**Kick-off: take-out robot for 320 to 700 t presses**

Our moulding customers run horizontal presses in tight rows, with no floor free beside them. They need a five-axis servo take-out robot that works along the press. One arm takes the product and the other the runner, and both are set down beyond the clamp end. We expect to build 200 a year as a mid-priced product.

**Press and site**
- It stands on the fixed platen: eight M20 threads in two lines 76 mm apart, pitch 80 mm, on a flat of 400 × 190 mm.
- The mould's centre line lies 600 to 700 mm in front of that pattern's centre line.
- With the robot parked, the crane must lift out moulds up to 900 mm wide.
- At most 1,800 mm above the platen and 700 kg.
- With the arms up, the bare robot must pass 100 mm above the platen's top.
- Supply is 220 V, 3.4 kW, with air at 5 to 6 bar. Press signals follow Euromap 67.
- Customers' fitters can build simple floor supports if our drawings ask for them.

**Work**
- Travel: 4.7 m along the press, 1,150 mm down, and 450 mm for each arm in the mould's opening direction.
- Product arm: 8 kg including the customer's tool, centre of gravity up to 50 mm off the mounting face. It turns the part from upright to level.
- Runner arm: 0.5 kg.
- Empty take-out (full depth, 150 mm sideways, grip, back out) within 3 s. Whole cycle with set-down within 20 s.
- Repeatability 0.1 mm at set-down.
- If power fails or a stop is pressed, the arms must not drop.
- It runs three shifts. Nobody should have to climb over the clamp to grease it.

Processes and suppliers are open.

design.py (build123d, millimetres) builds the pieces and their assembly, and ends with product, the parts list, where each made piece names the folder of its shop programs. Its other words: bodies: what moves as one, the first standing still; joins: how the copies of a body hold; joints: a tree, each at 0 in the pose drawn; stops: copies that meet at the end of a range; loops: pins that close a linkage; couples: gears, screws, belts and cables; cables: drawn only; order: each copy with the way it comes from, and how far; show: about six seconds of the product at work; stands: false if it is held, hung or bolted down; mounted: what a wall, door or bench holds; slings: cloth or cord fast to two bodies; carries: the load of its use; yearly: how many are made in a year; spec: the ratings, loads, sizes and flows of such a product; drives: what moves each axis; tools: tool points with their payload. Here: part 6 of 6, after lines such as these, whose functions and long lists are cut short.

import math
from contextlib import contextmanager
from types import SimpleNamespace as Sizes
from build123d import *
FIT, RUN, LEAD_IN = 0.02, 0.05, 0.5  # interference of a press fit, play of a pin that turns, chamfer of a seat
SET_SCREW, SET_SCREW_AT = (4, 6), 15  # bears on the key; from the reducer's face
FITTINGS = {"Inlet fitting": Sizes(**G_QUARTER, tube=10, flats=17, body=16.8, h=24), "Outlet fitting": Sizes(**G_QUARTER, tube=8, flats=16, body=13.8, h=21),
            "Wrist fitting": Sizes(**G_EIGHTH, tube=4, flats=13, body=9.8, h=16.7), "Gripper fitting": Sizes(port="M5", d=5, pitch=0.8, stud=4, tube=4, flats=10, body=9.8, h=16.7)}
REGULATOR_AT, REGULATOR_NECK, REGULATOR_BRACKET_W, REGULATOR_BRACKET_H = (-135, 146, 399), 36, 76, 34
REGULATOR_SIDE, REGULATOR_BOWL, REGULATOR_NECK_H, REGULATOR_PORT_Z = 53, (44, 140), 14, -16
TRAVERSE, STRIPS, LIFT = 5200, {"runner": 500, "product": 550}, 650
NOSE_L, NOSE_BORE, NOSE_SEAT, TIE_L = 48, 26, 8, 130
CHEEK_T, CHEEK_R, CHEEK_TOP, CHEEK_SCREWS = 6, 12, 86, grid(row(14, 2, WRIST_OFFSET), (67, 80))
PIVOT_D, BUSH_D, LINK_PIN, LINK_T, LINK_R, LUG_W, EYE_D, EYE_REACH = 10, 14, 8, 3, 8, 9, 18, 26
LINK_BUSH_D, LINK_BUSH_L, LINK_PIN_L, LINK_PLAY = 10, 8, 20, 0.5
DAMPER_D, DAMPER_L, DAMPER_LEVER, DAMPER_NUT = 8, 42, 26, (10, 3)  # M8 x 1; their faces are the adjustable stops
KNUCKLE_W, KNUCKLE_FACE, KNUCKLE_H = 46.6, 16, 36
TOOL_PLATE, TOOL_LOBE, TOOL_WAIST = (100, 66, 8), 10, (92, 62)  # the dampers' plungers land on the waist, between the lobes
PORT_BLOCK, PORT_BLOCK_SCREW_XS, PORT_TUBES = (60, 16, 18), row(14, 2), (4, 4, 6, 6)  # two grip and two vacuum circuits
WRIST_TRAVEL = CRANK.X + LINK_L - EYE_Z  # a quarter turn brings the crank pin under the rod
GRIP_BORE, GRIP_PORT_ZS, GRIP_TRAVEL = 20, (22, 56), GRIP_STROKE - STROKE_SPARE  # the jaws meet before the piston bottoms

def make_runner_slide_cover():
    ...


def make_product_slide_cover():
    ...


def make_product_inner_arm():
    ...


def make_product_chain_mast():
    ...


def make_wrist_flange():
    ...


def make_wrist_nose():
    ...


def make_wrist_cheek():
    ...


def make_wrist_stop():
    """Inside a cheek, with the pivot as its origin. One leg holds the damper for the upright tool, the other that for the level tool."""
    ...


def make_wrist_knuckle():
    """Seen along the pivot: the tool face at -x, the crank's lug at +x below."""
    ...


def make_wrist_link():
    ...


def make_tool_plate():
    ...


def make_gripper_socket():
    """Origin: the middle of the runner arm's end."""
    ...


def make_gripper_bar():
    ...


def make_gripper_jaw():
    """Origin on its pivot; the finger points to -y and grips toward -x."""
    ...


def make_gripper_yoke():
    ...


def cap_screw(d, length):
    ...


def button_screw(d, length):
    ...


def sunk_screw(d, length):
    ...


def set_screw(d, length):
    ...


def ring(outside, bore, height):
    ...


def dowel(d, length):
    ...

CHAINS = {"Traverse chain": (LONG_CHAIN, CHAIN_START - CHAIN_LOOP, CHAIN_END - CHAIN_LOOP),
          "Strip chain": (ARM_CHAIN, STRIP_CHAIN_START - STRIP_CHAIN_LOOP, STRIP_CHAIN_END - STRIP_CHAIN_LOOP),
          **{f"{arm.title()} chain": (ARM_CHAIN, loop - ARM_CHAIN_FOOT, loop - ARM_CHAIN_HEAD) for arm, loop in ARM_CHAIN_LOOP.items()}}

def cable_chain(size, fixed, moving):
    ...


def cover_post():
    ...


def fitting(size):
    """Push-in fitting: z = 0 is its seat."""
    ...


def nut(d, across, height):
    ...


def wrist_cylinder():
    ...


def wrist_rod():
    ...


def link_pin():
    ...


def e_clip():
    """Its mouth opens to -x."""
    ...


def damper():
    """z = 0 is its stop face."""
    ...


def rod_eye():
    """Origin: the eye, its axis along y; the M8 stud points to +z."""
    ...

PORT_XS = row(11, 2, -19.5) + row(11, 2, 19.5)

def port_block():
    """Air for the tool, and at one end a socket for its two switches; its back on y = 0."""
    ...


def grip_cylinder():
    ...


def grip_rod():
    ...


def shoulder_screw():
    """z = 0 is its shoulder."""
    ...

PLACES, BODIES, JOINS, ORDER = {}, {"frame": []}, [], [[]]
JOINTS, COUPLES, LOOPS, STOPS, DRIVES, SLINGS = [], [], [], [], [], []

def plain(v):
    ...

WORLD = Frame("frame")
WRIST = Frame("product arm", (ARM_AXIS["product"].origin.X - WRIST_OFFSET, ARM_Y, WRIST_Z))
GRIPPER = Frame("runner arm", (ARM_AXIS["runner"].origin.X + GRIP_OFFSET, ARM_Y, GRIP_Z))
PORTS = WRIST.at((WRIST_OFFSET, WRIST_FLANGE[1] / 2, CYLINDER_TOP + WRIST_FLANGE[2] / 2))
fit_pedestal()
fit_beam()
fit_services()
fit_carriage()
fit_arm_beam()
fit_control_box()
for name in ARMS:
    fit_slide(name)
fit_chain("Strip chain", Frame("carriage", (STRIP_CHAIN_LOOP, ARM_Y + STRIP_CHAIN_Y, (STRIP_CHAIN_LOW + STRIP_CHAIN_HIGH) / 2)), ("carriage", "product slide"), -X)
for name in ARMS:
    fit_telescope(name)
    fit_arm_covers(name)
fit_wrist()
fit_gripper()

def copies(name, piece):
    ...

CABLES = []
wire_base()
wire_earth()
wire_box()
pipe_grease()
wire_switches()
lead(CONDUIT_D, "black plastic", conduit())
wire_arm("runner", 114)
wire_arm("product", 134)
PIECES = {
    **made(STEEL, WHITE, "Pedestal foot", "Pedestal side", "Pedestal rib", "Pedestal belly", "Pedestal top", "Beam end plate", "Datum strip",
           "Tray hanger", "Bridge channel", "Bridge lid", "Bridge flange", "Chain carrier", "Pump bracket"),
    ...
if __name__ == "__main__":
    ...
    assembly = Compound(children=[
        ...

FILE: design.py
        *copies("Cover post", cover_post()),  # Cover post
        *copies("Runner slide cover", make_runner_slide_cover()),  # Runner slide cover
        *copies("Product inner arm", make_product_inner_arm()),  # Product inner arm
        *copies("Product chain mast", make_product_chain_mast()),  # Product chain mast
        *copies("Product chain", cable_chain(*CHAINS["Product chain"])),  # Product chain
        *copies("Product slide cover", make_product_slide_cover()),  # Product slide cover
        *copies("Wrist flange", make_wrist_flange()),  # Wrist flange
        *copies("Wrist cylinder", wrist_cylinder()),  # Wrist cylinder
        *copies("Wrist cylinder rod", wrist_rod()),  # Wrist cylinder rod
        *copies("Wrist fitting", fitting(FITTINGS["Wrist fitting"])),  # Wrist fitting
        *copies("Rod eye", rod_eye()),  # Rod eye
        *copies("Wrist nose", make_wrist_nose()),  # Wrist nose
        *copies("Cylinder bolt", cap_screw(4, TIE_L)),  # Cylinder bolt
        *copies("Wrist knuckle", make_wrist_knuckle()),  # Wrist knuckle
        *copies("Link bush", ring(LINK_BUSH_D, LINK_PIN + RUN, LINK_BUSH_L)),  # Link bush
        *copies("Wrist link", make_wrist_link()),  # Wrist link
        *copies("Link pin", link_pin()),  # Link pin
        *copies("Link clip", e_clip()),  # Link clip
        *copies("Wrist stop", make_wrist_stop()),  # Wrist stop
        *copies("Wrist damper", damper()),  # Wrist damper
        *copies("Damper nut", nut(DAMPER_D, *DAMPER_NUT)),  # Damper nut
        *copies("Wrist cheek", make_wrist_cheek()),  # Wrist cheek
        *copies("Pivot bush", ring(BUSH_D, PIVOT_D + 0.04, CHEEK_T)),  # Pivot bush
        *copies("Dowel 10x60", dowel(10, 60)),  # Dowel 10x60
        *copies("Tool plate", make_tool_plate()),  # Tool plate
        *copies("Port block", port_block()),  # Port block
        *copies("Gripper socket", make_gripper_socket()),  # Gripper socket
        *copies("Gripper bar", make_gripper_bar()),  # Gripper bar
        *copies("Gripper jaw", make_gripper_jaw()),  # Gripper jaw
        *copies("Shoulder screw", shoulder_screw()),  # Shoulder screw
        *copies("Grip cylinder", grip_cylinder()),  # Grip cylinder
        *copies("Grip cylinder rod", grip_rod()),  # Grip cylinder rod
        *copies("Gripper fitting", fitting(FITTINGS["Gripper fitting"])),  # Gripper fitting
        *copies("Gripper yoke", make_gripper_yoke()),  # Gripper yoke
        *copies("Dowel 4x16", dowel(4, 16)),  # Dowel 4x16
        *copies("Button screw M3x6", button_screw(3, 6)),  # Button screw M3x6
        *copies("Button screw M4x6", button_screw(4, 6)),  # Button screw M4x6
        *copies("Button screw M4x8", button_screw(4, 8)),  # Button screw M4x8
        *copies("Button screw M4x10", button_screw(4, 10)),  # Button screw M4x10
        *copies("Button screw M4x12", button_screw(4, 12)),  # Button screw M4x12
        *copies("Button screw M4x20", button_screw(4, 20)),  # Button screw M4x20
        *copies("Button screw M4x30", button_screw(4, 30)),  # Button screw M4x30
        *copies("Button screw M5x8", button_screw(5, 8)),  # Button screw M5x8
        *copies("Button screw M5x10", button_screw(5, 10)),  # Button screw M5x10
        *copies("Button screw M5x25", button_screw(5, 25)),  # Button screw M5x25
        *copies("Button screw M6x16", button_screw(6, 16)),  # Button screw M6x16
        *copies("Cap screw M3x25", cap_screw(3, 25)),  # Cap screw M3x25
        *copies("Cap screw M4x12", cap_screw(4, 12)),  # Cap screw M4x12
        *copies("Cap screw M4x16", cap_screw(4, 16)),  # Cap screw M4x16
        *copies("Cap screw M4x20", cap_screw(4, 20)),  # Cap screw M4x20
        *copies("Cap screw M4x25", cap_screw(4, 25)),  # Cap screw M4x25
        *copies("Cap screw M4x30", cap_screw(4, 30)),  # Cap screw M4x30
        *copies("Cap screw M4x35", cap_screw(4, 35)),  # Cap screw M4x35
        *copies("Cap screw M4x50", cap_screw(4, 50)),  # Cap screw M4x50
        *copies("Cap screw M5x8", cap_screw(5, 8)),  # Cap screw M5x8
        *copies("Cap screw M5x10", cap_screw(5, 10)),  # Cap screw M5x10
        *copies("Cap screw M5x12", cap_screw(5, 12)),  # Cap screw M5x12
        *copies("Cap screw M5x20", cap_screw(5, 20)),  # Cap screw M5x20
        *copies("Cap screw M5x70", cap_screw(5, 70)),  # Cap screw M5x70
        *copies("Cap screw M6x10", cap_screw(6, 10)),  # Cap screw M6x10
        *copies("Cap screw M6x12", cap_screw(6, 12)),  # Cap screw M6x12
        *copies("Cap screw M6x20", cap_screw(6, 20)),  # Cap screw M6x20
        *copies("Cap screw M6x25", cap_screw(6, 25)),  # Cap screw M6x25
        *copies("Cap screw M6x30", cap_screw(6, 30)),  # Cap screw M6x30
        *copies("Cap screw M6x35", cap_screw(6, 35)),  # Cap screw M6x35
        *copies("Cap screw M8x25", cap_screw(8, 25)),  # Cap screw M8x25
        *copies("Cap screw M8x50", cap_screw(8, 50)),  # Cap screw M8x50
        *copies("Cap screw M10x25", cap_screw(10, 25)),  # Cap screw M10x25
        *copies("Cap screw M10x35", cap_screw(10, 35)),  # Cap screw M10x35
        *copies("Cap screw M12x30", cap_screw(12, 30)),  # Cap screw M12x30
        *copies("Set screw M4x6", set_screw(*SET_SCREW)),  # Set screw M4x6
        *copies("Sunk screw M3x6", sunk_screw(3, 6)),  # Sunk screw M3x6
        *copies("Sunk screw M5x16", sunk_screw(5, 16)),  # Sunk screw M5x16
    ])

product = {
    "name": "Five-axis servo take-out robot",
    "yearly": 200,
    "pieces": PIECES,
    "bodies": BODIES,
    "joins": JOINS,
    "joints": JOINTS,
    "stops": STOPS,
    "couples": COUPLES,
    "loops": LOOPS,
    "slings": SLINGS,
    "drives": DRIVES,
    "tools": [{"on": "Tool plate-1", "at": plain(WRIST.spot((-KNUCKLE_FACE - TOOL_PLATE[2], 0, 0))), "payload_kg": 8},
              {"on": "Gripper bar-1", "at": plain(GRIPPER.origin), "payload_kg": 0.5}],
    "cables": CABLES,
    "order": ORDER[0],
    "show": [{"move": {"product lift": 450, "runner lift": 450, "grip": GRIP_TRAVEL}, "seconds": 0.8},
             {"move": {"product strip": 160, "runner strip": 160}, "seconds": 0.4},
             {"move": {"grip": 0}, "seconds": 0.2},
             {"move": {"product strip": 0, "runner strip": 0}, "seconds": 0.4},
             {"move": {"product lift": 0, "runner lift": 0}, "seconds": 0.8},
             {"move": {"traverse": TRAVERSE / 2, "wrist cylinder": round(WRIST_TRAVEL, 2)}, "seconds": 2.5},
             {"move": {"product lift": 400, "grip": GRIP_TRAVEL}, "seconds": 0.7},
             {"move": {"product lift": 0, "grip": 0}, "seconds": 0.7},
             {"move": {"traverse": 0, "wrist cylinder": 0}, "seconds": 2.5}],
    "carries": [{"on": ["Tool plate-1"], "newtons": 80}],
    "stands": False,
    "mounted": ["Pedestal foot-1"],  # bolted to the platen; belts and arms run open, inside the moulding cell's guard
    "spec": {"size": [None, None, 1614], "grams": 590000, "volts": 220, "watts": 3400,
             "flows": [{"of": "air", "bar": 6, "bore": 5, **{mouth: plain(WORLD.at(REGULATOR_AT).spot((side * (REGULATOR_SIDE / 2 + 18), 0, REGULATOR_PORT_Z))) for mouth, side in (("in", 1), ("out", -1))}},
                       *[{"of": "air", "bar": 6, "bore": {4: 2.5, 6: 4}[tube], **{mouth: plain(PORTS.spot((x, PORT_BLOCK[1] / 2, z))) for mouth, z in (("in", 15), ("out", -15))}}
                         for x, tube in zip(PORT_XS, PORT_TUBES)]]},
}
